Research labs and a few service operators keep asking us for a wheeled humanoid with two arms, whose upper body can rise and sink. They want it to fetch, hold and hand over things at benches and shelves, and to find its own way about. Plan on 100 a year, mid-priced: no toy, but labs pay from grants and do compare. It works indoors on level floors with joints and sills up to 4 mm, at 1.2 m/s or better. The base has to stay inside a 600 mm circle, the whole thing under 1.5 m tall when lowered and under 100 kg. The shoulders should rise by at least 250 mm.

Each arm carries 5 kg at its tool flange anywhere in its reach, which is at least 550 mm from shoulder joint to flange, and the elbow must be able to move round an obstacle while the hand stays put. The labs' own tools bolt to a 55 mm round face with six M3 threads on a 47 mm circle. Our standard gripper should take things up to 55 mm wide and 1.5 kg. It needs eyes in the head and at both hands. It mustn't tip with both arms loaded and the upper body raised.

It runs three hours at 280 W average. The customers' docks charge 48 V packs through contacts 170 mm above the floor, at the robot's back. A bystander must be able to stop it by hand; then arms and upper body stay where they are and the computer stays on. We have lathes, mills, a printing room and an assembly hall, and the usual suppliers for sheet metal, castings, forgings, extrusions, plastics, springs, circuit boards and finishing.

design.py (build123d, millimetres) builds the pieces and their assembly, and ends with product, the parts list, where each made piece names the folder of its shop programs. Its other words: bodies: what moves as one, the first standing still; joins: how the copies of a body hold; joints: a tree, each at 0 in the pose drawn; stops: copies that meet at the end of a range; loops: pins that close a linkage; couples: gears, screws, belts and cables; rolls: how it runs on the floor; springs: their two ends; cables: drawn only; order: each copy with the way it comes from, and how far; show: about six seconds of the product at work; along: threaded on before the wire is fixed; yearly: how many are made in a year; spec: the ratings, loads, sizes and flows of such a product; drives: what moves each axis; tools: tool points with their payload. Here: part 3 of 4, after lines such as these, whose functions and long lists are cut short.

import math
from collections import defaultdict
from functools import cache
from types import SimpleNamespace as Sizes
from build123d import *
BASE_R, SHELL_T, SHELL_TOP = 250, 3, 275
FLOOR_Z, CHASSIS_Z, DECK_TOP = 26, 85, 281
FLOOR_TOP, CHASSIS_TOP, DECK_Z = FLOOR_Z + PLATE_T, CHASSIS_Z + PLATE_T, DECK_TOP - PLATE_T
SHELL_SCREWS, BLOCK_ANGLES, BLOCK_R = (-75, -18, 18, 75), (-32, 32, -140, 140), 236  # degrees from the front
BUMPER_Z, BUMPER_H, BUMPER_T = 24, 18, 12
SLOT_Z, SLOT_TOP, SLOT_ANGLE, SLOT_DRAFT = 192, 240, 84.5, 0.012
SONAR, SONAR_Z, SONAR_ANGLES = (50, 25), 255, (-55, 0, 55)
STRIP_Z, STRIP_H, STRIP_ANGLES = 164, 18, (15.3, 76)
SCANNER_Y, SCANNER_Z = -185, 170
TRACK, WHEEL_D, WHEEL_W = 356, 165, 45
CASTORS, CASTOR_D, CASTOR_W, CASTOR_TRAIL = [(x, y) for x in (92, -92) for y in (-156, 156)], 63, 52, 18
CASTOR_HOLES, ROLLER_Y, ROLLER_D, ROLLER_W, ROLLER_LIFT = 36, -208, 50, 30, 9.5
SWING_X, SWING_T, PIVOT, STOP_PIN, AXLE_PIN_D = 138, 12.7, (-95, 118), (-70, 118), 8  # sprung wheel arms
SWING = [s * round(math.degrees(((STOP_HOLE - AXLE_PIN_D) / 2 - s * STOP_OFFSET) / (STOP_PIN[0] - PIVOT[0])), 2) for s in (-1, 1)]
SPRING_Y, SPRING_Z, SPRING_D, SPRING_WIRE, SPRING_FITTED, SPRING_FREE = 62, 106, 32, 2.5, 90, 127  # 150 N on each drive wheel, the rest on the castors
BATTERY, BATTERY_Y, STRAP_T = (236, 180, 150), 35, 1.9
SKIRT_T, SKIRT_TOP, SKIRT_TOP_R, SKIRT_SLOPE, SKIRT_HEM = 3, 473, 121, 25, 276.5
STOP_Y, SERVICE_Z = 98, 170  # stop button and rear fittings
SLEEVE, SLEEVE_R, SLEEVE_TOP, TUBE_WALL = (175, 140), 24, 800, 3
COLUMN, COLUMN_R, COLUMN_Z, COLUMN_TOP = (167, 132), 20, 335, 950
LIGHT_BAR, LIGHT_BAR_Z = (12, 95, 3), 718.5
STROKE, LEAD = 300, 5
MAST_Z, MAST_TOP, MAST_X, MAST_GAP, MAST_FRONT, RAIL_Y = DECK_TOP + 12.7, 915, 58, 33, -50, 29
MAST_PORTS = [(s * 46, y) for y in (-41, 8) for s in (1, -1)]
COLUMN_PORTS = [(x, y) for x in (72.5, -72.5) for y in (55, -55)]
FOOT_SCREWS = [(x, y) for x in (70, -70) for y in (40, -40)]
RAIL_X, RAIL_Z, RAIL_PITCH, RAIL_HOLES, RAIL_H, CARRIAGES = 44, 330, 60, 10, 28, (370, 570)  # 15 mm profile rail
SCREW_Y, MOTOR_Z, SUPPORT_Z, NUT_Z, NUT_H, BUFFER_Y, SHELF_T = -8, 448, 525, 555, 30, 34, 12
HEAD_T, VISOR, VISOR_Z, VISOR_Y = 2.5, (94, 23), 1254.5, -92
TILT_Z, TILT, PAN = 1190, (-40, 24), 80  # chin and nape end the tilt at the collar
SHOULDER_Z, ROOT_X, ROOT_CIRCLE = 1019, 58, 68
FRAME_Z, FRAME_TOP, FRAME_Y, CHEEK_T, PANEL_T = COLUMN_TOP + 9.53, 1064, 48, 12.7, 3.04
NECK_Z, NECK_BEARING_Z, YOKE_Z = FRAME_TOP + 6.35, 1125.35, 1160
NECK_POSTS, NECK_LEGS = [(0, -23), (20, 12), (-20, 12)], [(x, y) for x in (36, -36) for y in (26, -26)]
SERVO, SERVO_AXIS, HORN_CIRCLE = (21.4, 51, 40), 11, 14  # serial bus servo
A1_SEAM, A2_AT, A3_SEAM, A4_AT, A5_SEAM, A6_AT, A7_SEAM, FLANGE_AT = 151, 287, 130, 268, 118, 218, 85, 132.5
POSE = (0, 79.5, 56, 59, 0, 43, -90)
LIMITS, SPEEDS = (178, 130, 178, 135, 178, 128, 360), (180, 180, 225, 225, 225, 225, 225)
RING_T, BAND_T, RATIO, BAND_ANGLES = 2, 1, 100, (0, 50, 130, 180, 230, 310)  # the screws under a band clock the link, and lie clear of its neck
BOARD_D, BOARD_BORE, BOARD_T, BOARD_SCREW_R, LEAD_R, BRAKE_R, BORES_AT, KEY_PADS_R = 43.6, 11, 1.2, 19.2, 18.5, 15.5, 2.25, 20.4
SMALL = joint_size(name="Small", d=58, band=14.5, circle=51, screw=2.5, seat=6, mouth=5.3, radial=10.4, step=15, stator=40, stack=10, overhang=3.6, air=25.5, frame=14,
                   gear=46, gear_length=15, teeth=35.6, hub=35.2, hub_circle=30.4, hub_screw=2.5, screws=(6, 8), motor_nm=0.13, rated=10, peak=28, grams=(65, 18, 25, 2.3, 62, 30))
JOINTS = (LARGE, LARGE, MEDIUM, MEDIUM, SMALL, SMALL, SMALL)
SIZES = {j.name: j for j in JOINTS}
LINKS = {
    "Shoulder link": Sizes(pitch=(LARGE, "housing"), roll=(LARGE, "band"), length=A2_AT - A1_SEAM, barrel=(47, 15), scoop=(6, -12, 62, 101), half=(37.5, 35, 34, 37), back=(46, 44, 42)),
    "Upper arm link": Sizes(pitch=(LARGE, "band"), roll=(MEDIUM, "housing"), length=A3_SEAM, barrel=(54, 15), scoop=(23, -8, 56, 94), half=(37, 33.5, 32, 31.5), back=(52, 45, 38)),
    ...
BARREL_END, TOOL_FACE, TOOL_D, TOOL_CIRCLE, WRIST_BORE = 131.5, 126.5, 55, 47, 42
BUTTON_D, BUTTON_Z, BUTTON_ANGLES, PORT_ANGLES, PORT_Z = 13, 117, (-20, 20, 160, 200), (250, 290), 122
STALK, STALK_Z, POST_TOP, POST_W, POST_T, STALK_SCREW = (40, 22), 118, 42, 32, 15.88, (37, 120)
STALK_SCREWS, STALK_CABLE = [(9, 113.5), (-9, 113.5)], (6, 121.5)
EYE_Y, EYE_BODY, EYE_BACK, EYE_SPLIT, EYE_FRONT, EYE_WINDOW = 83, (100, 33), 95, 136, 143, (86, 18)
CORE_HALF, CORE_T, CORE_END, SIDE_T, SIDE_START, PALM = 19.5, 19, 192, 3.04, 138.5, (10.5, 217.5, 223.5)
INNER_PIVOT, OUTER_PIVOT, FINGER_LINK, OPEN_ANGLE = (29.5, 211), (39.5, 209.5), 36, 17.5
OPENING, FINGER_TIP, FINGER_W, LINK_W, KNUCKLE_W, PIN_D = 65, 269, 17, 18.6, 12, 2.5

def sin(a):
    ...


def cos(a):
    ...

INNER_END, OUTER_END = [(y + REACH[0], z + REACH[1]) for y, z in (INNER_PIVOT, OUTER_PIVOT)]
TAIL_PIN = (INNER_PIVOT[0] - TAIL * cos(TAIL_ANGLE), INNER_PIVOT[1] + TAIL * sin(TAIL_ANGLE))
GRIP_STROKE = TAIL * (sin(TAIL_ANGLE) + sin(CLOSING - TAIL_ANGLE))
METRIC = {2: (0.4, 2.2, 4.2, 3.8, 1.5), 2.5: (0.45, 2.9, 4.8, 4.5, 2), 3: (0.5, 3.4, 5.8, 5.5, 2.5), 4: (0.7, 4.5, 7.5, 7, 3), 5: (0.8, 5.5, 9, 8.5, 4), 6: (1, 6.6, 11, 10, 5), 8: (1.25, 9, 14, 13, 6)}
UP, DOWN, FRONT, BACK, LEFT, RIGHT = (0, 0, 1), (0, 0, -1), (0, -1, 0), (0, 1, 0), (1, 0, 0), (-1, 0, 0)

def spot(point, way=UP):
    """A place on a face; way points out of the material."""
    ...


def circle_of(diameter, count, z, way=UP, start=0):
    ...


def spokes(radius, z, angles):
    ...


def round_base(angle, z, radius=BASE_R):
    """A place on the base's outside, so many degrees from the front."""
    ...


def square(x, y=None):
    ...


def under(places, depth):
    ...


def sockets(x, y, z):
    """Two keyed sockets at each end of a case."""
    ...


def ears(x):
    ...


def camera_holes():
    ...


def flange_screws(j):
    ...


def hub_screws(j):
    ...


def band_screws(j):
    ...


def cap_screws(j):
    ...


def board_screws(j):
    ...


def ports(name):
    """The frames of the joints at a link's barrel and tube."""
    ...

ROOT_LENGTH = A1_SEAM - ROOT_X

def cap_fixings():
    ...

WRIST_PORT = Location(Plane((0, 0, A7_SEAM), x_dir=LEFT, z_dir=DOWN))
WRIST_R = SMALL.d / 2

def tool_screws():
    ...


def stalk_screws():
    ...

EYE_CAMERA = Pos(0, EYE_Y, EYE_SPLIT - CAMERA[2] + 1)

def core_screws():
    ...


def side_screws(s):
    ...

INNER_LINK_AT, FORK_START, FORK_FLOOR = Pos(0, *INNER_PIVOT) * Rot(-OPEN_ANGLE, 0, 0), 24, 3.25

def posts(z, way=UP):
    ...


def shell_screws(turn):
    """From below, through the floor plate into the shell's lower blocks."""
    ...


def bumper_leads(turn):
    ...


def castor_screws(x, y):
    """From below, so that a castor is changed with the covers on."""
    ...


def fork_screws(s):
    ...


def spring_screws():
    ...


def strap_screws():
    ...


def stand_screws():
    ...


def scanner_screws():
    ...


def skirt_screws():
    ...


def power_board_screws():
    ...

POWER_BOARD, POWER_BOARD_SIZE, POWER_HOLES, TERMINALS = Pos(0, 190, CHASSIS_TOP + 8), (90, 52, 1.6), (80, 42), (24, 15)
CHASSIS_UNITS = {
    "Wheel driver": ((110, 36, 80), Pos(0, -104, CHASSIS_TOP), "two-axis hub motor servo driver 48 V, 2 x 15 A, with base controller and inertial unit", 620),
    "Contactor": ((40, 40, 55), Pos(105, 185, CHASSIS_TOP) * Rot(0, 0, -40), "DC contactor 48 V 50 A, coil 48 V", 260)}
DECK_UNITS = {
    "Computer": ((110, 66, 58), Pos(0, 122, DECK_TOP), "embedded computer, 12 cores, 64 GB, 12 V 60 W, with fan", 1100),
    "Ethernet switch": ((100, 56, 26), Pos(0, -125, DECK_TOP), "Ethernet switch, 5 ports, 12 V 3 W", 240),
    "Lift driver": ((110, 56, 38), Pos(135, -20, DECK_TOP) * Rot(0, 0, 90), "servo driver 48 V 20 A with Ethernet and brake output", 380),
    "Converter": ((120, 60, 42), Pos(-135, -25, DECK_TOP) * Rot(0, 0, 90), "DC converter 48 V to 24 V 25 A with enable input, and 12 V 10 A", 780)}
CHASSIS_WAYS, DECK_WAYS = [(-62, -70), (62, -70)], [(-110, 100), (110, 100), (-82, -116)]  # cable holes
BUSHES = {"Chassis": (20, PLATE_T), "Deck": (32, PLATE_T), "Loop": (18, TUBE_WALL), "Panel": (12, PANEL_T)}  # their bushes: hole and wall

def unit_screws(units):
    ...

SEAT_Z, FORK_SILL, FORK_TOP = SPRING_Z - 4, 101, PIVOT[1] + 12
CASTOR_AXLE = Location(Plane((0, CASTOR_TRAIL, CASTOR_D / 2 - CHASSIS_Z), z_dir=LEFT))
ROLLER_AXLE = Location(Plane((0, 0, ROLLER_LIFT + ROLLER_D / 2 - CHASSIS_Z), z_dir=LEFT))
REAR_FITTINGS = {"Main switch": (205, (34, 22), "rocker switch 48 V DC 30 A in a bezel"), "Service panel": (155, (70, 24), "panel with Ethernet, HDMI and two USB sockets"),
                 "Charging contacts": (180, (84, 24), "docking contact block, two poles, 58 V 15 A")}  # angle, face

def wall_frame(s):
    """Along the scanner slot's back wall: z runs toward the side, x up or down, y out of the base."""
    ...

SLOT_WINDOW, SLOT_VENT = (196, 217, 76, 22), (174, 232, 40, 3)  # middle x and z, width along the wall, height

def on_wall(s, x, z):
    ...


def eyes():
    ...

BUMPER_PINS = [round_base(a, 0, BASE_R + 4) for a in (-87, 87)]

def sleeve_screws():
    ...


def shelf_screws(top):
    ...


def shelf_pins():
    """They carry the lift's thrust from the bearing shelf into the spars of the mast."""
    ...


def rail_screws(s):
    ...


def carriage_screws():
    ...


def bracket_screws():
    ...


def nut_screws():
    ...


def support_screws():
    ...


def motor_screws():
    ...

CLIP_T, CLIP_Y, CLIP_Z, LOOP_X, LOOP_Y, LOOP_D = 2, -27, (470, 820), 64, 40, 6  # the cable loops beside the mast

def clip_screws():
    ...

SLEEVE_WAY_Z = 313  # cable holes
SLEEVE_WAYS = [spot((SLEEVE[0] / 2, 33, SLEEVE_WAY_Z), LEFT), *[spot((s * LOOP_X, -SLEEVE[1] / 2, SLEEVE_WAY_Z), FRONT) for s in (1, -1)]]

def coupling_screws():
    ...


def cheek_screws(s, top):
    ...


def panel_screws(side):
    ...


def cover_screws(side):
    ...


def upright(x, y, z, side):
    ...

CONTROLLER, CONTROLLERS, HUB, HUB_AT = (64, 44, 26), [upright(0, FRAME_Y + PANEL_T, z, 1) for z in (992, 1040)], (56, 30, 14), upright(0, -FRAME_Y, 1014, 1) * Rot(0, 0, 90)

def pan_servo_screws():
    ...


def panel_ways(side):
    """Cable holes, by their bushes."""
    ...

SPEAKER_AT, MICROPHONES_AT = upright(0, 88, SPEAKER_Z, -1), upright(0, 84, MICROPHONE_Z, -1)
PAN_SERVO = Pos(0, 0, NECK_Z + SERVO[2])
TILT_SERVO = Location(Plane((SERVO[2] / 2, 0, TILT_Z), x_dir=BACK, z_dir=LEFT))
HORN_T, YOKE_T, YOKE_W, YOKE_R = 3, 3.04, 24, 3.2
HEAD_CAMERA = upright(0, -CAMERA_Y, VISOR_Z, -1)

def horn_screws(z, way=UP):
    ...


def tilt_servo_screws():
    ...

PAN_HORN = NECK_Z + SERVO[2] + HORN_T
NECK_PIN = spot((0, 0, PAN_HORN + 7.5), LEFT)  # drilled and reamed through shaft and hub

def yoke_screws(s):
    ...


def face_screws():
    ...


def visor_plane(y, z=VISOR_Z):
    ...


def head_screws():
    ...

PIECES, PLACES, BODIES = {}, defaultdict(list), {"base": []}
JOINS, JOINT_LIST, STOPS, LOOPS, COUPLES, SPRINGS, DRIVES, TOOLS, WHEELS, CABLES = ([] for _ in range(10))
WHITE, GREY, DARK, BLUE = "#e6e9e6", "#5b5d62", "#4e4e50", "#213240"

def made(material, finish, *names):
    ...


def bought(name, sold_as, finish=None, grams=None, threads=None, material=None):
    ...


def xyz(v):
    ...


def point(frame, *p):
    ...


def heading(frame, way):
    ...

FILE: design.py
def threads(places, d, depth, male=False, pitch=None):
    return [{"male": male, "d": d, "pitch": pitch or METRIC[d][0], "from": point(at, 0, 0, 0), "to": point(at, 0, 0, -depth)} for at in places]


made("mild steel S235", "black paint", "Floor plate", "Chassis plate", "Deck", "Battery strap", "Scanner stand")
made("aluminium 6061-T6", "aluminium", "Frame post", "Frame spacer", "Wheel arm", "Wheel fork", "Spring seat", "Spring post", "Mast foot", "Motor shelf", "Bearing shelf", "Mast cap", "Nut bracket",
     "Torso plate", "Shoulder cheek", "Neck plate", "Neck hub", "Neck shaft", "Neck bearing plate", "Camera post", "Rotor spacer",
     *[f"{size} {piece}" for size in SIZES for piece in ("housing", "end shield", "motor shaft", "output shaft")])
made("aluminium 5052-H32", "aluminium", "Front panel", "Rear panel", "Neck yoke", "Head frame")
made("aluminium 6063-T6", "aluminium", "Mast")
made("aluminium 6063-T6", f"{WHITE} paint", "Inner column", "Sleeve")
made("aluminium 6061-T6", f"{WHITE} paint", "Arm root", "Wrist barrel")
made("aluminium A356", f"{WHITE} paint", *LINKS)
made("aluminium 6061-T6", f"{DARK} paint", "Gripper flange", "Gripper core", "Gripper side", "Palm", "Crosshead")
made("aluminium 6061-T6", "#d8dad8 paint", "Inner link", "Outer link", "Finger")
made("mild steel S235", "zinc steel", "Brake star", *[f"{size} shield plate" for size in SIZES])
made("spring steel", "steel", "Wheel spring")
made("ABS", f"{WHITE} plastic", "Front shell", "Rear shell", "Skirt", "Chest", "Back")
made("PA12", f"{WHITE} paint", "Left slot liner", "Right slot liner", "Sensor pod", "Shoulder cap", "Face shell", "Rear head", "Camera stalk", "Camera bezel")
made("PA12", f"{GREY} paint", "Neck cover", "Jaw")
made("PA12", "white plastic", "Shell block", "Chest bracket", "Back bracket")
made("acrylic", f"{BLUE} plastic", "Left light strip", "Right light strip")
made("acrylic", "black plastic", "Slot window", "Visor", "Camera window")
made("silicone", "#b4b4b4 plastic", *[f"{size} band" for size in SIZES])
made("rubber", "#c8c8c8 plastic", "Finger pad")
made("FR4", "green plastic", "Joint board", "Power board")

# The reducers' maker fits his stock gear sets with rings of the arm's diameters; the teeth are not drawn
for size, j in SIZES.items():
    motor, reducer = f"frameless brushless motor {j.stator} x {j.stack}, 24 V, {j.motor_nm} N m", f"strain wave reducer size {j.frame}, {RATIO}:1, flat, with crossed roller bearing"
    bought(f"{size} stator", motor, "copper", j.grams[0])
    bought(f"{size} rotor", motor, "steel", j.grams[1])
    bought(f"{size} flexspline", reducer, "steel", j.grams[2], threads(circle_of(j.hub_circle, j.hub_screws, j.seat, DOWN, 30), j.hub_screw, 5.5))
    bought(f"{size} crossed rollers", reducer, "steel", j.grams[3])
    bought(f"{size} rigid ring", reducer, "blackened steel", j.grams[4], threads(spokes(j.gear / 2, j.radial, BAND_ANGLES), j.screw, j.ring_thread) + threads(under(cap_screws(j), 2.5), 2, 4.2))
    bought(f"{size} wave generator", reducer, "steel", j.grams[5])
for name, sold_as, grams in (("Motor bearing", "ball bearing 6703, 17 x 23 x 4", 1.6), ("Shaft bearing", "ball bearing 6700, 10 x 15 x 4", 0.8), ("Screw bearing", "BEARING 6000", None), ("Neck bearing", "BEARING 6802", None)):
    for ring in ("inner", "outer"):
        bought(f"{name} {ring} ring", sold_as, grams and "steel", grams)
bought("Shaft seal", "shaft seal G 17 x 23 x 3", "black rubber", 1, material="rubber NBR")
bought("O-ring", "ORING 23x1")
bought("Lead bush", "silicone insulating sleeve 2 x 0.25, 7 long", "black rubber", 0.02, material="silicone")
bought("Brake lead bush", "silicone insulating sleeve 1.5 x 0.3, 4 long", "black rubber", 0.01, material="silicone")
bought("Camera lead bush", "silicone insulating sleeve 3 x 0.5, 23 long", "black rubber", 0.15, material="silicone")
bought("Gripper lead bush", "silicone insulating sleeve 5 x 0.5, 13 long", "black rubber", 0.13, material="silicone")
bought("Button lead bush", "silicone insulating sleeve 2.3 x 0.25, 4 long", "black rubber", 0.01, material="silicone")
bought("Rotor key", "parallel key DIN 6885 A 2 x 2 x 6", "steel", 0.17)
# The brake's solenoid is wound to order; its pin is drawn pulled in, as under power.
# Without power it springs 1.8 mm out into the star, which slips on its seat if it is caught at speed
bought("Brake solenoid", "pull solenoid 6 x 5, 24 V 1 W, with spring-out locking pin", "steel", 1.1)
bought("Motor encoder ring", "magnetic encoder ring 20 x 28 x 1, 32 pole pairs", "black plastic", 1.5)
bought("Output encoder ring", "magnetic encoder ring 10 x 16 x 1, absolute", "black plastic", 0.6)
bought("Wrist button", "sealed push button 12.6, 5 V 50 mA", f"{WHITE} plastic", 1)
bought("Tool socket", "round socket 7 mm, 6 pins, 24 V 2 A", "black plastic", 0.6)
bought("Depth camera", "stereo depth camera 90 x 25 x 25, USB 5 V 3.5 W", "black plastic", 72, threads(camera_holes(), 3, 4))
ACTUATOR_NAME = "linear servo actuator 24 V 12 W, 16 mm, 200 N, with self-locking screw"
bought("Gripper actuator", ACTUATOR_NAME, f"{DARK} plastic", 45)
bought("Gripper rod", ACTUATOR_NAME, "steel", 5, threads([spot((0, 0, TAIL_PIN[1] + 2))], 3, 6, True))
HUB_MOTOR = "hub servo motor 165 mm with tyre and encoder, 48 V 150 W, 8 N m"
bought("Hub motor stator", HUB_MOTOR, "steel", 1700, threads([spot((0, 0, SWING_X + SWING_T / 2 - TRACK / 2))], 16, 24, True, 1.5))
bought("Hub motor wheel", HUB_MOTOR, "black rubber", 1400)
bought("Axle nut", "ISO4035 M16x1.5")
bought("Pivot bush", "sintered bronze bush 8 x 12 x 12", "bronze", 5)
CASTOR, ROLLER = "twin wheel swivel castor 63, 60 kg, with top plate", "fixed castor 50 x 30, with top plate"
bought("Castor mount", CASTOR, "zinc steel", 110)
bought("Castor hood", CASTOR, f"{DARK} plastic", 60)
bought("Castor wheels", CASTOR, f"{DARK} plastic", 130)
bought("Roller fork", ROLLER, f"{DARK} paint", 115)
bought("Roller", ROLLER, f"{GREY} plastic", 65)
bought("Battery", "lithium iron phosphate battery 48 V 20 Ah, 40 A, with protection board and thermistor", "#22304a plastic", 9800)
bought("Laser scanner", "laser scanner 270 degrees, 25 m, 12 V 4 W, Ethernet", f"{GREY} plastic", 250, threads([spot((x, y, 0), DOWN) for x, y in square(44)], 3, 6))
for name, (case, at, sold_as, grams) in {**CHASSIS_UNITS, **DECK_UNITS}.items():
    bought(name, sold_as, "black paint", grams)
for name, (angle, face, sold_as) in REAR_FITTINGS.items():
    bought(name, sold_as, "black plastic", 45)
bought("Sonar", "ultrasonic range sensor 50 x 25, 12 V 0.3 W", "#2f4256 plastic", 18)
bought("Docking eye", "infrared docking receiver 13 mm, 5 V", f"{BLUE} plastic", 2)
bought("LED strip", "LED strip in a diffuser, 12 V 3 W", "white plastic", 20)
bought("Bumper", "safety contact edge 18 x 12, curved, self-adhesive", "#6b6b6b plastic", 170)
bought("Shell insert", "INSERT M3x6")
STOP_BUTTON = "emergency stop button 22 mm, twist release, two normally closed contacts, 48 V 2 A"
bought("Stop button", STOP_BUTTON, "red plastic", 30, threads([spot((0, 0, 0))], 22, 14, True, 1))
bought("Stop contacts", STOP_BUTTON, "black plastic", 35, threads([spot((0, 0, 0))], 22, 11, False, 1))
for name, d, length, stud, grams in (("Board standoff", 3, 8, 6, 1.6), ("Neck standoff", 4, 55, 6, 19)):
    bought(name, f"male-female hexagon standoff M{d} x {length} + {stud}, brass", "brass", grams, threads([spot((0, 0, 0))], d, stud, True) + threads([spot((0, 0, length))], d, min(length - 2, 2.5 * d)))
bought("Rail", "profile rail 15, 575 long", "steel", 830)
bought("Carriage", "ball carriage for a 15 mm profile rail", "steel", 180, threads([spot((u, RAIL_H, v), BACK) for u, v in square(26)], 4, 6))
BALL_SCREW, SUPPORT, LIFT_MOTOR = "ball screw 16 x 5 with flange nut, ends machined", "fixed bearing unit FK12", "servo motor 60 mm, 48 V 400 W, 1.27 N m, with brake, encoder and tapped flange"
bought("Ball screw", BALL_SCREW, "steel", 620)
bought("Ball nut", BALL_SCREW, "steel", 210)
bought("Support housing", SUPPORT, "blackened steel", 190)
bought("Support core", SUPPORT, "steel", 47)
bought("Lift motor", LIFT_MOTOR, "black paint", 1680, threads(circle_of(70, 4, MOTOR_Z, UP, 45), 4, 10))
bought("Lift motor shaft", LIFT_MOTOR, "steel", 70)
bought("Coupling", "jaw coupling 32, bores 14 and 10", "aluminium", 50, threads(under(coupling_screws(), -1)[:1], 4, 9) + threads(under(coupling_screws(), -1)[1:], 4, 11))
for length in (8, 10):
    bought(f"Set screw M4x{length}", f"ISO4026 M4x{length}")
bought("Cable clip", "nylon P-clip for 6 mm", "black plastic", 1)
for name, (hole, wall) in BUSHES.items():
    bought(f"{name} bush", f"rubber cable grommet for a {hole} mm hole", "black rubber", round(hole * wall / 200, 1), material="rubber EPDM")
bought("Buffer", "rubber buffer 15 x 30 with M4 stud", "black rubber", 9, threads([spot((0, 0, 0))], 4, 10, True))
bought("Light bar", "status light bar 95 x 12, 12 V 1 W, self-adhesive", "white plastic", 6)
bought("Arm controller", "arm controller 24 V 15 A, with brake chopper, Ethernet, CAN and RS485", "black paint", 150)
bought("USB hub", "USB hub, 4 ports, with servo bus adapter, 12 V 10 W", "black plastic", 40)
bought("Loudspeaker", "loudspeaker 70 x 40, 4 ohm 3 W", "black plastic", 38)
bought("Microphones", "linear array of four microphones with amplifier, USB 5 V", "black plastic", 12)
SERVO_THREADS = threads([PAN_SERVO.inverse() * p for p in under(pan_servo_screws(), NECK_Z - FRAME_TOP)] + [TILT_SERVO.inverse() * p for p in under(tilt_servo_screws(), YOKE_T)], 2.5, 6)
for name, idler in (("Pan", False), ("Tilt", True)):
    sold_as = "serial bus servo 12 V, 2 N m, " + ("double shaft" if idler else "single shaft")
    bought(f"{name} servo", sold_as, "black plastic", 58, SERVO_THREADS)
    bought(f"{name} servo horn", sold_as, "aluminium", 8, threads(horn_screws(HORN_T) + (horn_screws(-SERVO[2] - HORN_T, DOWN) if idler else []), 2, HORN_T - 0.1))


# Assembly

HERE = Location()
SCREW_NAMES = {"ISO4762": "Cap screw", "ISO7380": "Button screw", "ISO10642": "Countersunk screw"}

class Bench:
    """Steps of assembly, in one frame and on one body unless another is named."""

    def __init__(self, body="base", frame=HERE, steps=None):
        self.body, self.frame, self.steps = body, frame, [] if steps is None else steps

    def on(self, body=None, frame=HERE):
        """The same steps go on, for another body or frame."""
        return Bench(body or self.body, self.frame * frame, self.steps)

    def aside(self):
        return Bench(self.body, self.frame)

    def copy(self, name, at=HERE, body=None):
        PLACES[name].append(self.frame * at)
        copy = f"{name}-{len(PLACES[name])}"
        BODIES.setdefault(body or self.body, []).append(copy)
        return copy

    def step(self, copies, way=UP, travel=60):
        self.steps.append({"put": copies, "from": heading(self.frame, way), "travel": round(travel)} if self.steps else {"put": copies})
        return copies

    def put(self, name, at=HERE, way=UP, travel=60, **joins):
        copy = self.step([self.copy(name, at)], way, travel)[0]
        JOINS.extend([copy, other, kind] for kind, other in joins.items())
        return copy

    def fit(self, name, group, way=UP, travel=60):
        name = f"{name} {len(GROUPS) + 1}"
        GROUPS.append(name)
        self.steps.append({"group": name, "steps": group.steps})
        self.steps.append({"put": [f"@{name}"], "from": heading(self.frame, way), "travel": round(travel)})

    def each(self, name, places, travel):
        """Like pieces, each along its own axis; those that come from one side go in one step."""
        ways = defaultdict(list)
        for at in places:
            ways[tuple(heading(at, UP))].append(self.copy(name, at))
        return [copy for way, copies in ways.items() for copy in self.step(copies, way, travel)]

    def bushes(self, wall, **ways):
        # Grommets are sprung into their holes and hold by a second lip
        join("press", *[(copy, wall) for name, places in ways.items() for copy in self.each(f"{name} bush", places, 10)])

    def screws(self, d, length, places, standard="ISO4762", reach=8):
        # All threads in metal take a medium thread locker, which also seals those that run through into a reducer's grease
        name = f"{SCREW_NAMES[standard]} M{d}x{length}"
        bought(name, f"{standard} M{d}x{length}")
        return self.each(name, places, length + reach)

    def tapping(self, length, places, reach=8):
        bought(f"Tapping screw 2.9x{length}", f"TAPPING 2.9x{length}")
        return self.each(f"Tapping screw 2.9x{length}", places, length + reach)

    def pin(self, d, length, at, into, hard=False):
        """A pin that is pressed in, centred on a place. Those that something turns on or strikes are hardened."""
        name = f"{'Hardened pin' if hard else 'Pin'} {d}x{length}"
        bought(name, *((f"hardened dowel pin ISO 8734, {d} m6 x {length}", "steel", round(d * d * length / 163, 2)) if hard else (f"ISO2338 {d}x{length}",)))
        copy = self.put(name, at * Pos(0, 0, -length / 2), heading(at, UP), length + 10)
        JOINS.extend([copy, other, "press"] for other in into)
        return copy

    def bearing(self, name, at, way, travel, inner, outer):
        """inner, outer: the frame's body for each ring."""
        return self.step([self.copy(f"{name} inner ring", at, inner), self.copy(f"{name} outer ring", at, outer)], way, travel)

    def joint(self, name, on, moves, at, axis, limits=None, kind="hinge", **more):
        JOINT_LIST.append({"name": name, "type": kind, "on": on, "moves": moves, "at": point(self.frame, *at), "axis": heading(self.frame, axis), **({"range": list(limits)} if limits else {}), **more})


GROUPS = []


def join(kind, *pairs):
    JOINS.extend([a, b, kind] for a, b in pairs)


def drive(joint, fixed, moving, rated, peak, speed, brake=False):
    DRIVES.append({"joint": joint, "by": [fixed, moving], "rated": rated, "peak": peak, "speed": speed, "brake": brake})


def joint_module(j, axis, fixed, output):
    """One joint, built aside. fixed and output stand in the ports of the two links."""
    size, rotor = j.name, f"{axis} rotor"
    b = fixed.aside()
    turning, out = b.on(rotor), Bench(output.body, output.frame, b.steps)
    housing = b.put(f"{size} housing")
    front = b.bearing("Motor bearing", Pos(0, 0, j.wall), DOWN, 50, rotor, b.body)
    spindle = turning.aside()
    shaft = spindle.put(f"{size} motor shaft")
    spindle.put("Rotor key", Pos(0, 0, j.key), LEFT, 10)
    b.fit("motor shaft", spindle, DOWN, 70)  # pressed in while a sleeve reaches the inner ring through the housing's open front
    seal = b.put("Shaft seal", Pos(0, 0, j.seat + 1), UP, 10)
    b.put("O-ring", Pos(0, 0, j.seat + 1.4), UP, 10)
    flexspline, _, rigid, generator = b.step([b.copy(f"{size} flexspline"), b.copy(f"{size} crossed rollers"), out.copy(f"{size} rigid ring"), turning.copy(f"{size} wave generator")], UP, 20)
    b.screws(j.hub_screw, 6 if j is SMALL else 10, hub_screws(j), reach=40)
    stator = b.put(f"{size} stator", HERE, DOWN, 50, glue=housing)
    magnets = turning.put(f"{size} rotor", HERE, DOWN, 45, glue=shaft)
    turning.put("Rotor spacer", Pos(0, 0, j.shield), DOWN, 25)

    end = b.aside()
    shield = end.put(f"{size} end shield")
    rear = end.bearing("Motor bearing", Pos(0, 0, j.shield - 4), UP, 10, rotor, b.body)
    end.put("Brake solenoid", Pos(0, BRAKE_R, j.shield), UP, 10, glue=shield)
    end.put(f"{size} shield plate", Pos(0, 0, j.shield), UP, 10, glue=shield)
    end.put("Lead bush", Pos(0, -LEAD_R, j.shield), UP, 10, glue=shield)
    end.put("Brake lead bush", Pos(0, LEAD_R, j.shield - 5.1), DOWN, 12, glue=shield)
    b.fit("end shield", end, DOWN, 20)
    star = turning.put("Brake star", Pos(0, 0, j.brake - 1.52), DOWN, 15, press=shaft)
    turning.put("Motor encoder ring", Pos(0, 0, j.brake - 2.52), DOWN, 15, glue=star)

    first = b.bearing("Shaft bearing", Pos(0, 0, j.top - 4.9), UP, 12, out.body, rotor)
    centre = out.put(f"{size} output shaft", HERE, UP, 75)
    out.screws(2, 6, cap_screws(j))
    second = b.bearing("Shaft bearing", Pos(0, 0, j.brake - 1.5), DOWN, 15, out.body, rotor)
    out.put("Output encoder ring", Pos(0, 0, j.brake - 2.7), DOWN, 15, glue=centre)
    b.put("Joint board", Pos(0, 0, j.board) * Rot(180, 0, 0), DOWN, 15)
    b.screws(2, 5, board_screws(j))
    join("press", (front[0], shaft), (rear[0], shaft), (generator, shaft), (front[1], housing), (rear[1], shield), (shield, housing), (seal, flexspline),
         (first[0], centre), (second[0], centre), (first[1], generator), (second[1], shaft))

    fixed.fit("joint", b, UP, 60)
    fixed.screws(j.screw, 8, flange_screws(j), reach=30)
    return Sizes(stator=stator, rotor=magnets, generator=generator, flexspline=flexspline, rigid=rigid)


def close_seam(j, output, link):
    output.screws(j.screw, round(j.band_screw), band_screws(j), "ISO10642")
    band = output.copy(f"{j.name} band")
    output.steps.append({"put": [band], "in_place": "opened"})
    join("press", (band, link))  # the band holds by its own stretch, and is rolled back to reach the screws


def wrist(b):
    """The wrist barrel with its buttons and camera."""
    barrel = b.put("Wrist barrel")
    join("glue", *[(sleeve, barrel) for sleeve in b.each("Button lead bush", spokes(WRIST_R - 3.2, BUTTON_Z, BUTTON_ANGLES) + spokes(WRIST_R - 5.1, PORT_Z, PORT_ANGLES), 16)])
    join("glue", *[(button, barrel) for button in b.each("Wrist button", spokes(WRIST_R, BUTTON_Z, BUTTON_ANGLES), 10) + b.each("Tool socket", spokes(WRIST_R, PORT_Z, PORT_ANGLES), 12)])
    post = b.put("Camera post", HERE, BACK, 20)
    b.put("Camera lead bush", spot((STALK_CABLE[0], POST_TOP, STALK_CABLE[1]), BACK), BACK, 30, glue=post)
    b.screws(3, 20, [spot((x, POST_TOP, z), BACK) for x, z in STALK_SCREWS])
    head = b.aside()
    stalk = head.put("Camera stalk")
    head.put("Depth camera", EYE_CAMERA, UP, 35)
    head.screws(3, 6, [EYE_CAMERA * p for p in under(camera_holes(), -3)], reach=20)
    bezel = head.put("Camera bezel", HERE, UP, 12, glue=stalk)
    head.put("Camera window", Pos(0, EYE_Y, EYE_FRONT - 2.3), UP, 8, glue=bezel)
    b.fit("wrist camera", head, BACK, 30)
    b.screws(2.5, 6, stalk_screws())


def gripper(b, hand):
    body = b.aside()
    core = body.put("Gripper core")
    body.put("Gripper flange", HERE, DOWN, 12)
    body.screws(3, 8, core_screws())
    body.put("Gripper lead bush", Pos(0, 0, TOOL_FACE), DOWN, 20, glue=core)
    b.fit("gripper body", body, UP, 20)
    b.screws(3, 8, tool_screws(), reach=62)
    slide = b.on(f"{hand} crosshead")
    case, rod = b.step([b.copy("Gripper actuator"), slide.copy("Gripper rod")], LEFT, 40)
    crosshead = slide.put("Crosshead", HERE, UP, 15)
    b.put("Gripper side", Rot(0, 0, 180), RIGHT, 25)
    palm = b.put("Palm", HERE, LEFT, 25)
    b.screws(2, 8, side_screws(-1), reach=20)
    b.put("Gripper side", HERE, LEFT, 25)
    b.screws(2, 8, side_screws(1), reach=20)
    b.joint(f"{hand} grip", b.body, slide.body, (0, 0, TAIL_PIN[1]), DOWN, (0, round(GRIP_STROKE, 2)), "slide")
    drive(f"{hand} grip", case, rod, 200, 300, 18)
    STOPS.extend([{"joint": f"{hand} grip", "at": 0, "between": [crosshead, palm]}, {"joint": f"{hand} grip", "at": round(GRIP_STROKE, 2), "between": [rod, case]}])
    eye_at = lambda p: spot((0, *p), LEFT)
    for which, turn in (("upper", 0), ("lower", 180)):
        here = b.on(frame=Rot(0, 0, turn))
        inner, outer, tip = (f"{hand} {which} {part}" for part in ("inner link", "outer link", "finger"))
        chain = here.aside()
        finger = chain.on(tip).put("Finger")
        chain.on(tip).put("Finger pad", Location(Plane((0, OPENING / 2 + 1, FINGER_TIP - 9), x_dir=LEFT, z_dir=FRONT)), FRONT, 10, glue=finger)
        link = chain.on(inner).put("Inner link", INNER_LINK_AT, DOWN, 20)
        chain.on(inner).pin(PIN_D, 18, eye_at(INNER_END), [link], hard=True)
        chain.on(inner).pin(PIN_D, 18, eye_at(TAIL_PIN), [link], hard=True)
        pair = [chain.on(outer).put("Outer link", Pos(s * (KNUCKLE_W + SIDE_T + 0.2) / 2, 0, 0), (s, 0, 0), 10) for s in (1, -1)]
        chain.on(outer).pin(PIN_D, 18, eye_at(OUTER_END), pair, hard=True)
        here.fit("finger", chain, BACK, 40)
        here.on(inner).pin(PIN_D, 24, eye_at(INNER_PIVOT), [link], hard=True)
        here.on(outer).pin(PIN_D, 24, eye_at(OUTER_PIVOT), pair, hard=True)
        for name, on, at in ((inner, b.body, INNER_PIVOT), (outer, b.body, OUTER_PIVOT), (tip, inner, INNER_END)):
            here.joint(name, on, name, (0, *at), LEFT)
        LOOPS.extend([{"between": [slide.body, inner], "type": "slot", "at": point(here.frame, 0, *TAIL_PIN), "axis": heading(here.frame, LEFT), "along": heading(here.frame, BACK)},
                      {"between": [tip, outer], "at": point(here.frame, 0, *OUTER_END), "axis": heading(here.frame, LEFT)}])
    TOOLS.append({"on": core, "at": point(b.frame, 0, 0, FLANGE_AT), "payload_kg": 5})


def arm_frames(side):
    """The frame of each body of an arm, from the root out; odd axes turn about z, even ones about y."""
    frames = [Location(Plane((0, 0, SHOULDER_Z), x_dir=(0, 0, side), z_dir=(side, 0, 0)))]
    for k, (angle, length) in enumerate(zip(POSE, (0, A2_AT, 0, A4_AT, 0, A6_AT, 0))):
        frames.append(frames[-1] * Pos(0, 0, length) * (Rot(0, -side * angle, 0) if k % 2 else Rot(0, 0, -side * angle)))
    return frames


def arm_chain(side, hand):
    """Each link from the root to the wrist barrel: body, place, port toward the torso, port toward the hand."""
    frames = arm_frames(side)
    seats = (Pos(0, 0, A2_AT) * Rot(0, 180, 0), Rot(0, 0, 180), Pos(0, 0, A4_AT) * Rot(0, 180, 0), Rot(0, 0, 180), Pos(0, 0, A6_AT) * Rot(180, 0, 0), HERE)
    chain = [Sizes(body="column", far=frames[0] * Pos(0, 0, A1_SEAM))]
    for k, (name, seat_at) in enumerate(zip(LINKS, seats)):
        at = frames[k + 1] * seat_at
        near, far = [at * port for port in ports(name)][:: 1 if k % 2 else -1]
        chain.append(Sizes(name=name, body=f"{hand} {name.lower()}", at=at, near=near, far=far))
    return chain + [Sizes(body=f"{hand} hand", at=frames[7], near=frames[7] * WRIST_PORT)]


def arm(steps, side, hand):
    frames, chain, link = arm_frames(side), arm_chain(side, hand), None
    for k, j in enumerate(JOINTS):
        axis, (inner, outer), last = f"{hand} A{k + 1}", chain[k : k + 2], k == len(JOINTS) - 1
        near, far = Bench(inner.body, inner.far, steps), Bench(outer.body, outer.near, steps)
        if last:  # this joint's motor lies in the wrist barrel
            barrel = Bench(outer.body, outer.at)
            wrist(barrel)
            parts = joint_module(j, axis, Bench(outer.body, outer.near, barrel.steps), near)
            near.fit("wrist", barrel, DOWN, 30)
            close_seam(j, near, link)
        else:
            parts = joint_module(j, axis, near, far)
            link = Bench(outer.body, steps=steps).put(outer.name, outer.at, heading(outer.near, UP), 35)
            close_seam(j, far, link)
        at, about, pose = Bench(frame=frames[k + 1]), BACK if k % 2 else UP, -side * POSE[k]
        at.joint(axis, inner.body, outer.body, (0, 0, 0 if k % 2 else (A1_SEAM, A3_SEAM, A5_SEAM, A7_SEAM)[k // 2]), about, (-LIMITS[k] - pose, LIMITS[k] - pose))
        at.joint(f"{axis} rotor", outer.body if last else inner.body, f"{axis} rotor", (0, 0, 0 if k % 2 else (A1_SEAM, A3_SEAM, A5_SEAM, A7_SEAM)[k // 2]), about)
        COUPLES.append({"follows": f"{axis} rotor", "drive": axis, "ratio": -(RATIO + 1) if last else RATIO + 1, "between": [parts.generator, parts.flexspline if last else parts.rigid], "unit": True})
        drive(axis, parts.stator, parts.rotor, j.rated, j.peak, SPEEDS[k], True)
    gripper(Bench(chain[-1].body, chain[-1].at, steps), hand)


def running_gear(b):
    for k, (x, y) in enumerate(CASTORS):
        at, swivel, wheel = Pos(x, y, CHASSIS_Z), f"castor {k + 1}", f"castor {k + 1} wheels"
        tyres = b.step([b.copy("Castor mount", at), b.copy("Castor hood", at, swivel), b.copy("Castor wheels", at * CASTOR_AXLE, wheel)], DOWN, 20)[-1]
        for screw_at in castor_screws(x, y):  # in over the wheels; the castor is swivelled to let the driver by
            b.screws(5, 10, [screw_at], "ISO7380")
            b.steps[-1] = {"put": b.steps[-1]["put"], "path": [[0, 0, -11], [math.copysign(40, screw_at.position.X - x), 0, 0]]}
        b.joint(swivel, "base", swivel, (x, y, CHASSIS_Z), UP)
        b.joint(wheel, swivel, wheel, (at * CASTOR_AXLE).position, LEFT)
        WHEELS.append([wheel, tyres])
    at = Pos(0, ROLLER_Y, CHASSIS_Z)
    b.step([b.copy("Roller fork", at), b.copy("Roller", at * ROLLER_AXLE, "roller")], DOWN, 20)
    b.screws(5, 10, castor_screws(0, ROLLER_Y), "ISO7380", 2)
    b.joint("roller", "base", "roller", (at * ROLLER_AXLE).position, LEFT)
    for s, hand in SIDES:
        swing, wheel, at = f"{hand} wheel arm", f"{hand} wheel", Pos(s * SWING_X, 0, 0)
        axle, pivot = Location(Plane((s * TRACK / 2, 0, WHEEL_D / 2), x_dir=UP, z_dir=(s, 0, 0))), spot((s * SWING_X, *PIVOT), (s, 0, 0))
        unit = Bench(swing)
        lever = unit.put("Wheel arm", at)
        unit.put("Pivot bush", pivot * Pos(0, 0, -6), (s, 0, 0), 20, press=lever)
        stator, tyre = unit.step([unit.copy("Hub motor stator", axle), unit.copy("Hub motor wheel", axle, wheel)], (s, 0, 0), 35)
        unit.put("Axle nut", spot((s * (SWING_X - SWING_T / 2), 0, WHEEL_D / 2), (-s, 0, 0)), (-s, 0, 0), 20)
        unit.put("Spring seat", at * Pos(0, SPRING_Y, SEAT_Z), UP, 20)
        unit.screws(6, 20, [at * Pos(0, SPRING_Y, SEAT_Z + 10)])
        fork = unit.on("base").put("Wheel fork", at, DOWN, 40)
        unit.on("base").pin(AXLE_PIN_D, 30, pivot, [fork], hard=True)
        stop = unit.on("base").pin(AXLE_PIN_D, 30, spot((s * SWING_X, *STOP_PIN), (s, 0, 0)), [fork], hard=True)
        b.fit("wheel unit", unit, UP, 110)
        b.screws(6, 16, fork_screws(s))
        spring = b.put("Wheel spring", at * Pos(0, SPRING_Y, SPRING_Z), UP, 70)
        b.joint(swing, "base", swing, pivot.position, LEFT, SWING)
        b.joint(wheel, swing, wheel, axle.position, LEFT)
        STOPS.extend({"joint": swing, "at": end, "between": [lever, stop]} for end in SWING)
        SPRINGS.append({"copy": spring, "from": [swing, [s * SWING_X, SPRING_Y, SPRING_Z]], "to": ["base", [s * SWING_X, SPRING_Y, SPRING_Z + SPRING_FITTED]]})
        WHEELS.append([wheel, tyre])
        drive(wheel, stator, tyre, 8, 20, 1040)


def frame(b):
    b.bushes(b.put("Chassis plate"), Chassis=[Pos(x, y, CHASSIS_TOP) for x, y in CHASSIS_WAYS])
    running_gear(b)
    b.put("Battery", Pos(0, BATTERY_Y, CHASSIS_TOP), UP, 120)
    b.put("Battery strap", HERE, UP, 160)
    b.screws(5, 8, strap_screws(), reach=150)
    eye = b.aside()
    eye.put("Scanner stand")
    eye.put("Laser scanner", Pos(0, SCANNER_Y, SCANNER_Z), UP, 10)
    eye.screws(3, 6, scanner_screws())
    b.fit("scanner", eye, UP, 160)
    b.screws(4, 8, stand_screws(), reach=150)
    for name, (case, at, *_) in CHASSIS_UNITS.items():
        b.put(name, at, UP, 160)
    b.screws(4, 8, unit_screws(CHASSIS_UNITS), reach=150)
    b.each("Board standoff", under(power_board_screws(), 9.6), 160)
    b.put("Power board", POWER_BOARD, UP, 160)
    b.screws(3, 6, power_board_screws(), reach=150)
    b.each("Frame post", posts(CHASSIS_TOP), 160)
    b.step([b.copy("Frame spacer", at) for at in posts(FLOOR_TOP)], DOWN, 90)
    b.put("Floor plate", HERE, DOWN, 40)
    b.screws(8, 80, posts(FLOOR_Z, DOWN), "ISO10642", 30)
    b.each("Spring post", under(spring_screws(), DECK_TOP - SPRING_Z - SPRING_FITTED), 100)
    b.bushes(b.put("Deck", HERE, UP, 20), Deck=[Pos(x, y, DECK_TOP) for x, y in DECK_WAYS])
    b.screws(6, 20, posts(DECK_TOP) + spring_screws(), "ISO10642")


def base_covers(b):
    """Each half comes off after six screws. The battery slides out at the rear with its strap, once power board and contactor are unscrewed."""
    inward = lambda a: (-sin(a), cos(a), 0)
    for name, turn, way in (("Front shell", 0, FRONT), ("Rear shell", 180, BACK)):
        half = b.aside()
        shell = half.put(name)
        upper = [Rot(0, 0, a - 90) for a in BLOCK_ANGLES if (abs(a) > 90) == bool(turn)]
        lower = [Rot(0, 0, a + turn - 90) * Pos(0, 0, FLOOR_TOP + DECK_Z) * Rot(180, 0, 0) for a in SHELL_SCREWS]
        for at in upper + lower:  # bonded with the shell offered up to the frame
            lug = half.put("Shell block", at, heading(at, UP), 30, glue=shell)
            half.put("Shell insert", at * Pos(BLOCK_R, 0, DECK_Z), heading(at, UP), 12, press=lug)  # a knurled insert, set in hot
        if turn:
            for fitting, (a, *_) in REAR_FITTINGS.items():
                half.put(fitting, Rot(0, 0, a) * Pos(0, 0, SERVICE_Z), inward(a), 20, glue=shell)
        else:
            for a in SONAR_ANGLES:
                half.put("Sonar", Rot(0, 0, a) * Pos(0, 0, SONAR_Z), inward(a), 20, glue=shell)
            for s, hand in SIDES:
                a = s * sum(STRIP_ANGLES) / 2
                lamp = half.put("LED strip", Rot(0, 0, a), inward(a), 20, glue=shell)
                half.put(f"{hand.capitalize()} light strip", HERE, inward(a + 180), 20, glue=lamp)
                liner = half.put(f"{hand.capitalize()} slot liner", wall_frame(s), inward(s * (SLOT_ANGLE + 1)), 60, glue=shell)
            at = on_wall(-1, *SLOT_WINDOW[:2])
            half.put("Slot window", at * Pos(0, 0, -3), heading(at, DOWN), 10, glue=liner)
            pod = half.put("Sensor pod", HERE, BACK, 100, glue=shell)
            join("glue", *[(eye_copy, pod) for eye_copy in half.each("Docking eye", eyes(), 12)])
        b.fit("shell", half, way, 260)
        b.screws(3, 12, shell_screws(turn), "ISO10642")
        bumper = b.put("Bumper", Rot(0, 0, turn), way, 270, glue=shell)
        for at in BUMPER_PINS:  # they close the ends of the rubber profile, and hold by its stretch
            b.pin(3, 24, Rot(0, 0, turn) * Pos(*at.position) * Pos(0, 0, BUMPER_Z + BUMPER_H / 2), [bumper])


def lift(b):
    m, on_screw = b.aside(), Pos(0, SCREW_Y, 0)
    m.put("Mast foot")
    mast = m.put("Mast", HERE, UP, 20)
    m.screws(8, 25, [spot((x, y, DECK_TOP + 8.2), DOWN) for x, y in MAST_PORTS], reach=15)
    for s in (1, -1):
        m.put("Rail", Pos(s * RAIL_X, RAIL_Y, RAIL_Z), BACK, 50)
        m.screws(4, 16, rail_screws(s), reach=35)
    servo = m.aside()
    servo.put("Motor shelf")
    motor, spindle = servo.step([servo.copy("Lift motor", on_screw), servo.copy("Lift motor shaft", on_screw, "lift screw")], DOWN, 40)
    servo.screws(4, 20, motor_screws())
    servo.on("lift screw").put("Coupling", on_screw, UP, 20)
    servo.on("lift screw").put("Set screw M4x8", on_screw * coupling_screws()[0], BACK, 15)
    m.fit("lift motor", servo, BACK, 130)
    m.screws(6, 12, shelf_screws(MOTOR_Z + SHELF_T), reach=25)
    shelf_group = m.aside()
    shelf_group.put("Bearing shelf")
    core = shelf_group.step([shelf_group.copy("Support housing", on_screw), shelf_group.copy("Support core", on_screw, "lift screw")], UP, 30)[1]
    shelf_group.screws(4, 16, support_screws())
    lower = shelf_group.put("Buffer", Pos(0, BUFFER_Y, SUPPORT_Z), UP, 30)
    runner = Bench("column")
    screw, nut = runner.step([runner.copy("Ball screw", on_screw, "lift screw"), runner.copy("Ball nut", on_screw)])
    bracket = runner.put("Nut bracket", HERE, UP, 400)
    runner.screws(5, 20, nut_screws())
    shelf_group.fit("ball screw", runner, UP, 60)  # on the bench, where the core is backed from below and its lock nut can be tightened
    m.fit("bearing shelf", shelf_group, UP, 450)
    m.screws(6, 12, shelf_screws(SUPPORT_Z), reach=25)
    for at in under(shelf_pins(), 35 / 2):
        m.pin(6, 35, at, [mast])
    m.on("lift screw").put("Set screw M4x10", on_screw * coupling_screws()[1], BACK, 45)
    for z in CARRIAGES:
        m.step([m.copy("Carriage", Pos(s * RAIL_X, RAIL_Y, z), "column") for s in (1, -1)], UP, MAST_TOP + 40 - z)
    top = m.aside()
    cap = top.put("Mast cap")
    rings = top.bearing("Screw bearing", on_screw * Pos(0, 0, MAST_TOP + 1), DOWN, 20, "lift screw", "base")
    upper = top.put("Buffer", spot((0, BUFFER_Y, MAST_TOP), DOWN), DOWN, 20)
    m.fit("mast cap", top, UP, 50)
    m.screws(6, 20, [spot((x, y, MAST_TOP + SHELF_T)) for x, y in MAST_PORTS])
    join("press", (core, screw))  # a slip fit that the unit's lock nut clamps against the screw's shoulder
    join("press", (rings[0], screw), (rings[1], cap))
    b.fit("mast", m, UP, 20)
    b.screws(6, 20, [spot((x, y, MAST_Z)) for x, y in FOOT_SCREWS], reach=640)
    b.each("Cable clip", clip_screws(), 15)
    b.screws(4, 6, clip_screws())
    rising = b.on("column")
    column = rising.put("Inner column", HERE, UP, 610)
    rising.screws(4, 10, carriage_screws())
    rising.screws(5, 16, bracket_screws())
    b.bushes(b.put("Sleeve", HERE, UP, 690), Loop=SLEEVE_WAYS)
    b.screws(4, 10, sleeve_screws(), "ISO7380")
    rising.put("Light bar", upright(0, COLUMN[1] / 2, LIGHT_BAR_Z, -1), FRONT, 15, glue=column)
    b.joint("lift", "base", "column", (0, SCREW_Y, NUT_Z), UP, (0, STROKE), "slide")
    b.joint("lift screw", "base", "lift screw", (0, SCREW_Y, SUPPORT_Z), UP)
    COUPLES.append({"follows": "lift screw", "drive": "lift", "ratio": -360 / LEAD, "between": [screw, nut], "unit": True})
    STOPS.extend({"joint": "lift", "at": end, "between": [bracket, buffer]} for end, buffer in ((0, lower), (STROKE, upper)))
    drive("lift", motor, spindle, 1400, 4000, 150, True)

    for name, (case, at, *_) in DECK_UNITS.items():
        b.put(name, at, UP, 700)
    b.screws(4, 8, unit_screws(DECK_UNITS), reach=60)
    cone = b.aside()  # for service the skirt slides up the sleeve
    cone.put("Skirt")
    cone.put("Stop button", Pos(0, STOP_Y, SKIRT_TOP), UP, 25)
    cone.put("Stop contacts", Pos(0, STOP_Y, SKIRT_TOP - SKIRT_T), DOWN, 20)
    b.fit("skirt", cone, UP, 700)
    b.screws(3, 16, skirt_screws(), "ISO10642")


def neck(b):
    pan = b.on("neck")
    b.put("Neck plate")
    case, horn = b.step([b.copy("Pan servo", PAN_SERVO), pan.copy("Pan servo horn", PAN_SERVO)], UP, 10)
    b.screws(2.5, 10, pan_servo_screws())
    hub = pan.put("Neck hub", HERE, UP, 10)
    pan.screws(2, 5, horn_screws(PAN_HORN + 2.5), reach=12)
    b.each("Neck standoff", [Pos(x, y, NECK_Z) for x, y in NECK_POSTS], 65)
    top = b.aside()
    plate = top.put("Neck bearing plate")
    rings = top.bearing("Neck bearing", Pos(0, 0, NECK_BEARING_Z + 1.35), UP, 10, "neck", b.body)
    shaft = top.on("neck").put("Neck shaft", HERE, UP, 25)  # pressed in on the bench, with a sleeve under the inner ring
    b.fit("neck bearing", top, UP, 10)
    b.screws(4, 12, [spot((x, y, NECK_BEARING_Z + 6.35)) for x, y in NECK_POSTS])
    pan.pin(PIN_D, 14, NECK_PIN, [shaft, hub])
    join("press", (rings[0], shaft), (rings[1], plate))
    b.put("Neck cover", HERE, UP, 100)
    b.tapping(13, [spot((x, y, FRAME_TOP), DOWN) for x, y in NECK_LEGS])
    b.joint("head pan", b.body, "neck", (0, 0, NECK_BEARING_Z), UP, (-PAN, PAN))
    drive("head pan", case, horn, 2, 3, 18)


def head(b):
    tilt = b.on("head")
    b.put("Neck yoke", HERE, UP, 30)
    b.screws(3, 8, horn_screws(YOKE_Z + YOKE_T), reach=45)
    case, horn = b.step([tilt.copy("Tilt servo", TILT_SERVO), b.copy("Tilt servo horn", TILT_SERVO)], UP, 30)
    b.screws(2, 5, yoke_screws(1) + yoke_screws(-1))
    tilt.put("Head frame", HERE, UP, 10)
    tilt.screws(2.5, 8, tilt_servo_screws())
    tilt.put("Depth camera", HEAD_CAMERA, FRONT, 10)
    tilt.screws(3, 6, [HEAD_CAMERA * p for p in under(camera_holes(), -YOKE_T)])
    mask = tilt.aside()
    face = mask.put("Face shell")
    mask.put("Visor", Location(visor_plane(VISOR_Y + 2.5)), FRONT, 10, glue=face)
    mask.put("Jaw", HERE, DOWN, 40, glue=face)
    tilt.fit("face", mask, FRONT, 100)
    tilt.tapping(9.5, face_screws(), 70)
    tilt.put("Rear head", HERE, BACK, 60)
    tilt.tapping(9.5, head_screws(), 70)
    b.joint("head tilt", "neck", "head", (0, 0, TILT_Z), LEFT, TILT)
    drive("head tilt", case, horn, 2, 3, 18)


def upper_body(b):
    beam = b.aside()
    beam.put("Torso plate")
    for s, hand in SIDES:
        shoulder, root = beam.aside(), arm_chain(s, hand)[0].far
        shoulder.put("Shoulder cheek", Rot(0, 0, 90 - 90 * s))
        shoulder.put("Arm root", root, (s, 0, 0), 15)
        shoulder.screws(6, 25, [root * p for p in circle_of(ROOT_CIRCLE, 6, -ROOT_LENGTH - CHEEK_T, DOWN)])
        beam.fit("shoulder", shoulder, UP, 120)
        beam.screws(6, 20, cheek_screws(s, False))
    b.fit("torso frame", beam, UP, 20)
    b.screws(6, 25, [spot((x, y, FRAME_Z)) for x, y in COLUMN_PORTS], "ISO10642", 110)
    top = b.aside()
    neck(top)
    b.fit("neck", top, UP, 20)
    b.screws(5, 16, cheek_screws(1, True) + cheek_screws(-1, True))
    head(b.on("neck"))
    for s, hand in SIDES:
        b.put("Shoulder cap", Rot(0, 0, 0) if s > 0 else Rot(0, 0, 180), (s, 0, 0), 50)
        b.screws(3, 8, [arm_chain(s, hand)[0].far * p for p in under(cap_fixings(), -3.1)], "ISO7380")
    panel = b.aside()
    panel.bushes(panel.put("Front panel"), **panel_ways(-1))
    panel.put("USB hub", HUB_AT, BACK, 20)
    panel.screws(3, 5, [HUB_AT * p for p in ears(HUB[0])], reach=20)
    b.fit("front panel", panel, FRONT, 40)
    b.screws(4, 10, panel_screws(-1))
    front = b.aside()
    bracket = front.put("Chest bracket")
    front.put("Loudspeaker", SPEAKER_AT, FRONT, 20, glue=bracket)
    front.put("Microphones", MICROPHONES_AT, FRONT, 20, glue=bracket)
    front.put("Chest", HERE, FRONT, 110, glue=bracket)
    b.fit("chest", front, FRONT, 110)
    b.tapping(9.5, cover_screws(-1), 110)
    panel = b.aside()
    panel.bushes(panel.put("Rear panel"), **panel_ways(1))
    b.fit("rear panel", panel, BACK, 30)
    b.screws(4, 10, panel_screws(1))
    for at in CONTROLLERS:
        b.put("Arm controller", at, BACK, 30)
        b.screws(3, 5, [at * p for p in ears(CONTROLLER[0])], reach=30)
    rear = b.aside()
    rear.put("Back", HERE, glue=rear.put("Back bracket"), way=BACK, travel=110)
    b.fit("back", rear, BACK, 110)
    b.screws(3, 8, cover_screws(1), reach=45)


SIDES = ((1, "left"), (-1, "right"))
FLOOR = Bench()
frame(FLOOR)
base_covers(FLOOR)
lift(FLOOR)
upper_body(FLOOR.on("column"))
for side, hand in SIDES:
    arm(FLOOR.steps, side, hand)



RED, BLACK, BLUE_LEAD = "#a02018 rubber", "black rubber", "#2858a0 rubber"


def cable(d, finish, *way):
    """way: bodies, each followed by the points on it. A place leads the cable along its z, or out of a socket; the last one is the socket that it enters."""
    body, stations = None, []
    for item in way:
        if isinstance(item, str):
            body = item
        else:
            stations.append((body, item.position, Vector(heading(item, UP))) if isinstance(item, Location) else (body, Vector(item), None))
    through = []
    for k, (body, at, along) in enumerate(stations):
        along = along or (at - stations[k - 1][1]).normalized() + (stations[k + 1][1] - at).normalized()
        through.append([body, xyz(at), xyz(along.normalized() * (-1 if k == len(stations) - 1 else 1))])
    CABLES.append({"d": d, "finish": finish, "through": through})


def socket(name, k, copy=0):
    case = CONTROLLER if name == "Arm controller" else HUB if name == "USB hub" else {**CHASSIS_UNITS, **DECK_UNITS}[name][0]
    return PLACES[name][copy] * sockets(*case)[k]


def behind(angle, z, depth, aside=0):
    """A terminal on the back of something that sits in the base's shell."""
    return round_base(angle, z, BASE_R - depth) * Pos(aside, 0, 0) * Rot(180, 0, 0)


def terminal(x, y):
    return POWER_BOARD * Pos(x * TERMINALS[0], y * TERMINALS[1], 12)


def board_plug(j, port, y, x):
    """A side-entry plug on the back of a joint's board."""
    return port * spot((x, y, j.board - BOARD_T - PLUG_Z), BACK)


def bore_ends(j, port, s):
    """Into and out of one bore of an output shaft."""
    return [port * Pos(s * BORES_AT, 0, z) for z in (j.brake - 2.7, j.top + 2.5)]

def corner(plug, bore):
    """The middle of the quarter turn between a plug and a bore."""
    return point(bore, *[share * v for share, v in zip((1 - cos(45), 1 - cos(45), sin(45)), (bore.inverse() * plug).position)])


PLUG_IN, PLUG_OUT, PLUG_X, PLUG_Z, LEAD_D = 14, -9, 3, 5, 2.5
BATTERY_SOCKET = [spot((x, BATTERY_Y + BATTERY[1] / 2 + 8, CHASSIS_TOP + 108), BACK) for x in (-78, -62)]
cable(6, RED, "base", BATTERY_SOCKET[0], (-84, 168, 188), behind(205, SERVICE_Z, 18, 8))  # battery to main switch
cable(6, RED, "base", behind(205, SERVICE_Z, 18, -8), (-67, 191, 164), (-34, 196, 142), terminal(-1, 1))  # main switch to power board
cable(5, RED, "base", behind(180, SERVICE_Z, 18), (-30, 184, 185), BATTERY_SOCKET[1])  # charging contacts to battery
cable(6, RED, "base", terminal(1, 1), (32, 211, 134), (58, 222, 140), socket("Contactor", 2))  # power board to contactor
cable(3, BLACK, "base", terminal(1, -1), (32.5, 183.5, 134.5), (58.5, 200, 130), socket("Contactor", 3))  # contactor coil
cable(6, RED, "base", socket("Contactor", 1), (139, 139, 137), (134, 119, 214), (114, 91, 250), (85, -1, 258), (78, -56, 246), (82, -97, 202), (84, -110, 153), socket("Wheel driver", 1))  # contactor to wheel driver
cable(6, RED, "base", socket("Contactor", 0), (153, 156, 150), (140, 140, 205), spot((110, 100, DECK_Z)), (112, 92, 301), (117, 68, 310), socket("Lift driver", 0))  # contactor to lift driver
cable(6, RED, "base", terminal(0, 1), (-18, 197, 200), (-92, 139, 236), spot((-110, 100, DECK_Z)), (-113, 88, 302), (-119, 52, 305), socket("Converter", 1))  # power board to converter
cable(2.5, BLACK, "base", POWER_BOARD * Pos(-8, 6, 12), (-24, 181, 186), (-98, 143, 232), spot((-117, 104, DECK_Z)), (-124, 94, 300), (-128, 58, 310), socket("Converter", 1))  # enable of the 24 V rail
cable(4, BLACK, "base", spot((-19, STOP_Y, SKIRT_TOP - 36), RIGHT), (-62, 100, 416), (-100, 105, 330), spot((-104, 107, DECK_Z), DOWN), (-90, 130, 241), (-45, 161, 199), terminal(-1, -1))  # stop button
cable(4, BLACK, "base", socket("Wheel driver", 0), (75, -86, 125), spot((62, -70, CHASSIS_TOP), DOWN), (65, -51, 65), (86, -9, 73), "left wheel arm", spot((121, 0, WHEEL_D / 2), RIGHT))  # left hub motor
cable(4, BLACK, "base", socket("Wheel driver", 2), (-75, -87, 125), spot((-62, -70, CHASSIS_TOP), DOWN), (-65, -51, 65), (-86, -9, 73), "right wheel arm", spot((-121, 0, WHEEL_D / 2), LEFT))  # right hub motor
cable(4, RED, "base", socket("Converter", 0), (-145, 67, 307), (-101, 127, 317), socket("Computer", 2))  # converter to computer
cable(4, RED, "base", socket("Converter", 3), (-110, -110, 302), (-77, -113, 297), socket("Ethernet switch", 2))  # converter to Ethernet switch
cable(4, BLUE_LEAD, "base", socket("Computer", 1), (94, 88, 327), (103, 0, 346), (96, -90, 322), socket("Ethernet switch", 0))  # computer to Ethernet switch
cable(4, BLUE_LEAD, "base", behind(155, SERVICE_Z, 18), (91, 166, 197), (103, 125, 243), spot((106, 108, DECK_Z)), (94, 123, 307), socket("Computer", 0))  # service panel to computer
cable(4, BLUE_LEAD, "base", socket("Ethernet switch", 3), (-75, -131, 295), spot((-86, -120, DECK_Z), DOWN), (-87, -114, 221), (-84, -113, 151), socket("Wheel driver", 3))  # Ethernet switch to wheel driver
cable(4, BLUE_LEAD, "base", socket("Ethernet switch", 3), (-74, -137, 300), (-84, -126, 295), spot((-82, -116, DECK_Z), DOWN), (-55, -112, 220), (-16, -127, 192), spot((0, SCANNER_Y + 30, SCANNER_Z + 16), BACK))  # Ethernet switch to scanner
cable(4, BLUE_LEAD, "base", socket("Ethernet switch", 1), (84, -143, 292), (117, -119, 298), socket("Lift driver", 2))  # Ethernet switch to lift driver
cable(5, BLACK, "base", socket("Lift driver", 1), (144, 56, 309), (128, 60, 317), spot((SLEEVE[0] / 2, 33, SLEEVE_WAY_Z), RIGHT), (50, 38, 316), spot((10, SCREW_Y + 35, MOTOR_Z - 128), LEFT))  # lift driver to lift motor
cable(2.5, BLACK, "base", socket("Wheel driver", 1), (73.5, -110.5, 151), (101, -106.5, 234), (159, -113.5, 255), behind(55, SONAR_Z, 14))  # left sonar
cable(2.5, BLACK, "base", socket("Wheel driver", 1), (76.5, -126, 150), (50.5, -130.5, 235), (9.5, -190, 255.5), behind(0, SONAR_Z, 14))  # middle sonar
cable(2.5, BLACK, "base", socket("Wheel driver", 3), (-73.5, -111, 153), (-100.5, -105.5, 234.5), (-159, -113.5, 255), behind(-55, SONAR_Z, 14))  # right sonar
cable(2.5, BLACK, "base", socket("Wheel driver", 1), (85.5, -131.5, 129.5), behind(30, STRIP_Z + 8, 6))  # left light strip
cable(2.5, BLACK, "base", socket("Wheel driver", 3), (-83.5, -137.5, 137.5), behind(-30, STRIP_Z + 8, 6))  # right light strip
cable(2.5, BLACK, "base", socket("Wheel driver", 3), (-71, -137, 148), (-32.5, -197.5, 138.5), eyes()[0] * Pos(0, 0, -6) * Rot(180, 0, 0))  # docking eye 1
cable(2.5, BLACK, "base", socket("Wheel driver", 1), (70, -138.5, 134), (11, -196.5, 135.5), eyes()[1] * Pos(0, 0, -6) * Rot(180, 0, 0))  # docking eye 2
cable(2.5, BLACK, "base", socket("Wheel driver", 1), (72, -132, 123.5), (32.5, -199, 137), eyes()[2] * Pos(0, 0, -6) * Rot(180, 0, 0))  # docking eye 3
cable(2.5, BLACK, "base", socket("Wheel driver", 0), (75, -95.5, 123), spot((66, -67, CHASSIS_TOP), DOWN), (56, -87, 64.5), (26.5, -150, 54), (42.5, -214.5, 41), bumper_leads(0)[0] * Rot(180, 0, 0))  # front bumper
cable(2.5, BLACK, "base", socket("Wheel driver", 2), (-74, -95, 120), spot((-66, -67, CHASSIS_TOP), DOWN), (-50.5, -30, 61), (-26, 150, 54.5), (-43, 214.5, 41.5), bumper_leads(180)[0] * Rot(180, 0, 0))  # rear bumper
LOOP_Z = 690


def loop(s):
    """Up beside the mast through two clips, over, and down into a loop that rolls as the column rises."""
    r, leg = LOOP_Y / 2, lambda y, z, way: spot((s * LOOP_X, y, z), way)
    bend = lambda y, z, angles, turn: [leg(y + r * cos(a), z + r * sin(a), (0, -turn * sin(a), turn * cos(a))) for a in angles]
    return [*bend(-LOOP_Y - r, SLEEVE_WAY_Z + r, range(-90, 1, 30), 1), *bend(-r, CLIP_Z[1] + 40, range(180, -1, -30), -1), *bend(r, LOOP_Z, range(180, 271, 30), 1),
            "column", *bend(r, LOOP_Z, range(300, 361, 30), 1), spot((s * (LOOP_X + 6), LOOP_Y - 4, FRAME_Z - 5))]


cable(LOOP_D, RED, "base", socket("Converter", 3), (-114, -109, 311), (-93, -119, 318), (-71, -103, 316), *loop(-1), (-70, 39, 978), (-66, 50, 992), (-55, 63, 1001), socket("Arm controller", 3))  # 24 V to the torso
cable(LOOP_D, BLUE_LEAD, "base", socket("Ethernet switch", 1), (72, -132, 300), (79, -113, 309), (69, -87, 314), *loop(1), (70, 39, 978), (67, 50, 992), (55, 63, 1001), socket("Arm controller", 1))  # Ethernet and 12 V to the torso
cable(4, RED, "column", socket("Arm controller", 3, 0), (-60, 67, 1012), (-61, 67, 1041), socket("Arm controller", 3, 1))  # 24 V to the second controller
cable(4, BLUE_LEAD, "column", socket("Arm controller", 1, 0), (60, 67, 1012), (61, 67, 1041), socket("Arm controller", 1, 1))  # Ethernet to the second controller
cable(2.5, BLUE_LEAD, "column", socket("Arm controller", 2, 1), (-52, 73.5, 1022.5), (-54.5, 67.5, 1011), (-38, 49.5, 1013.5), (-24.5, 20.5, 997), (-12, -24.5, 968.5), socket("USB hub", 0))  # USB and 12 V to the hub
cable(2.5, BLACK, "column", socket("USB hub", 1), (18, -35, 968.5), (32, -30, 982.5), (29, -33.5, 1023.5), (25, -49.5, 1036.5), (8.5, -63, 1046), MICROPHONES_AT * spot((0, 0, 0), DOWN))  # microphones
cable(2.5, BLACK, "column", MICROPHONES_AT * spot((-5, 0, 0), DOWN), (-5, -61, 1043), (-5, -59, 1010.5), SPEAKER_AT * spot((-5, 0, -14), DOWN))  # loudspeaker
cable(2.5, BLACK, "column", socket("USB hub", 1), (7, -26.5, 965), (5, -26, 948.5), (3, -46, 936.5), (0, -56, 918), (-0.5, -54, 790), (0, -54.5, 758.5), spot((0, -COLUMN[1] / 2, LIGHT_BAR_Z + 35), BACK))  # light bar
cable(2.5, BLACK, "column", socket("USB hub", 3), (11.5, -32, 1056.5), (18, -18.5, 1060.5), (23, -9.5, 1069.5), (21.5, -3.5, 1084), PAN_SERVO * spot((SERVO[0] / 2, -2, -20), LEFT))  # pan servo
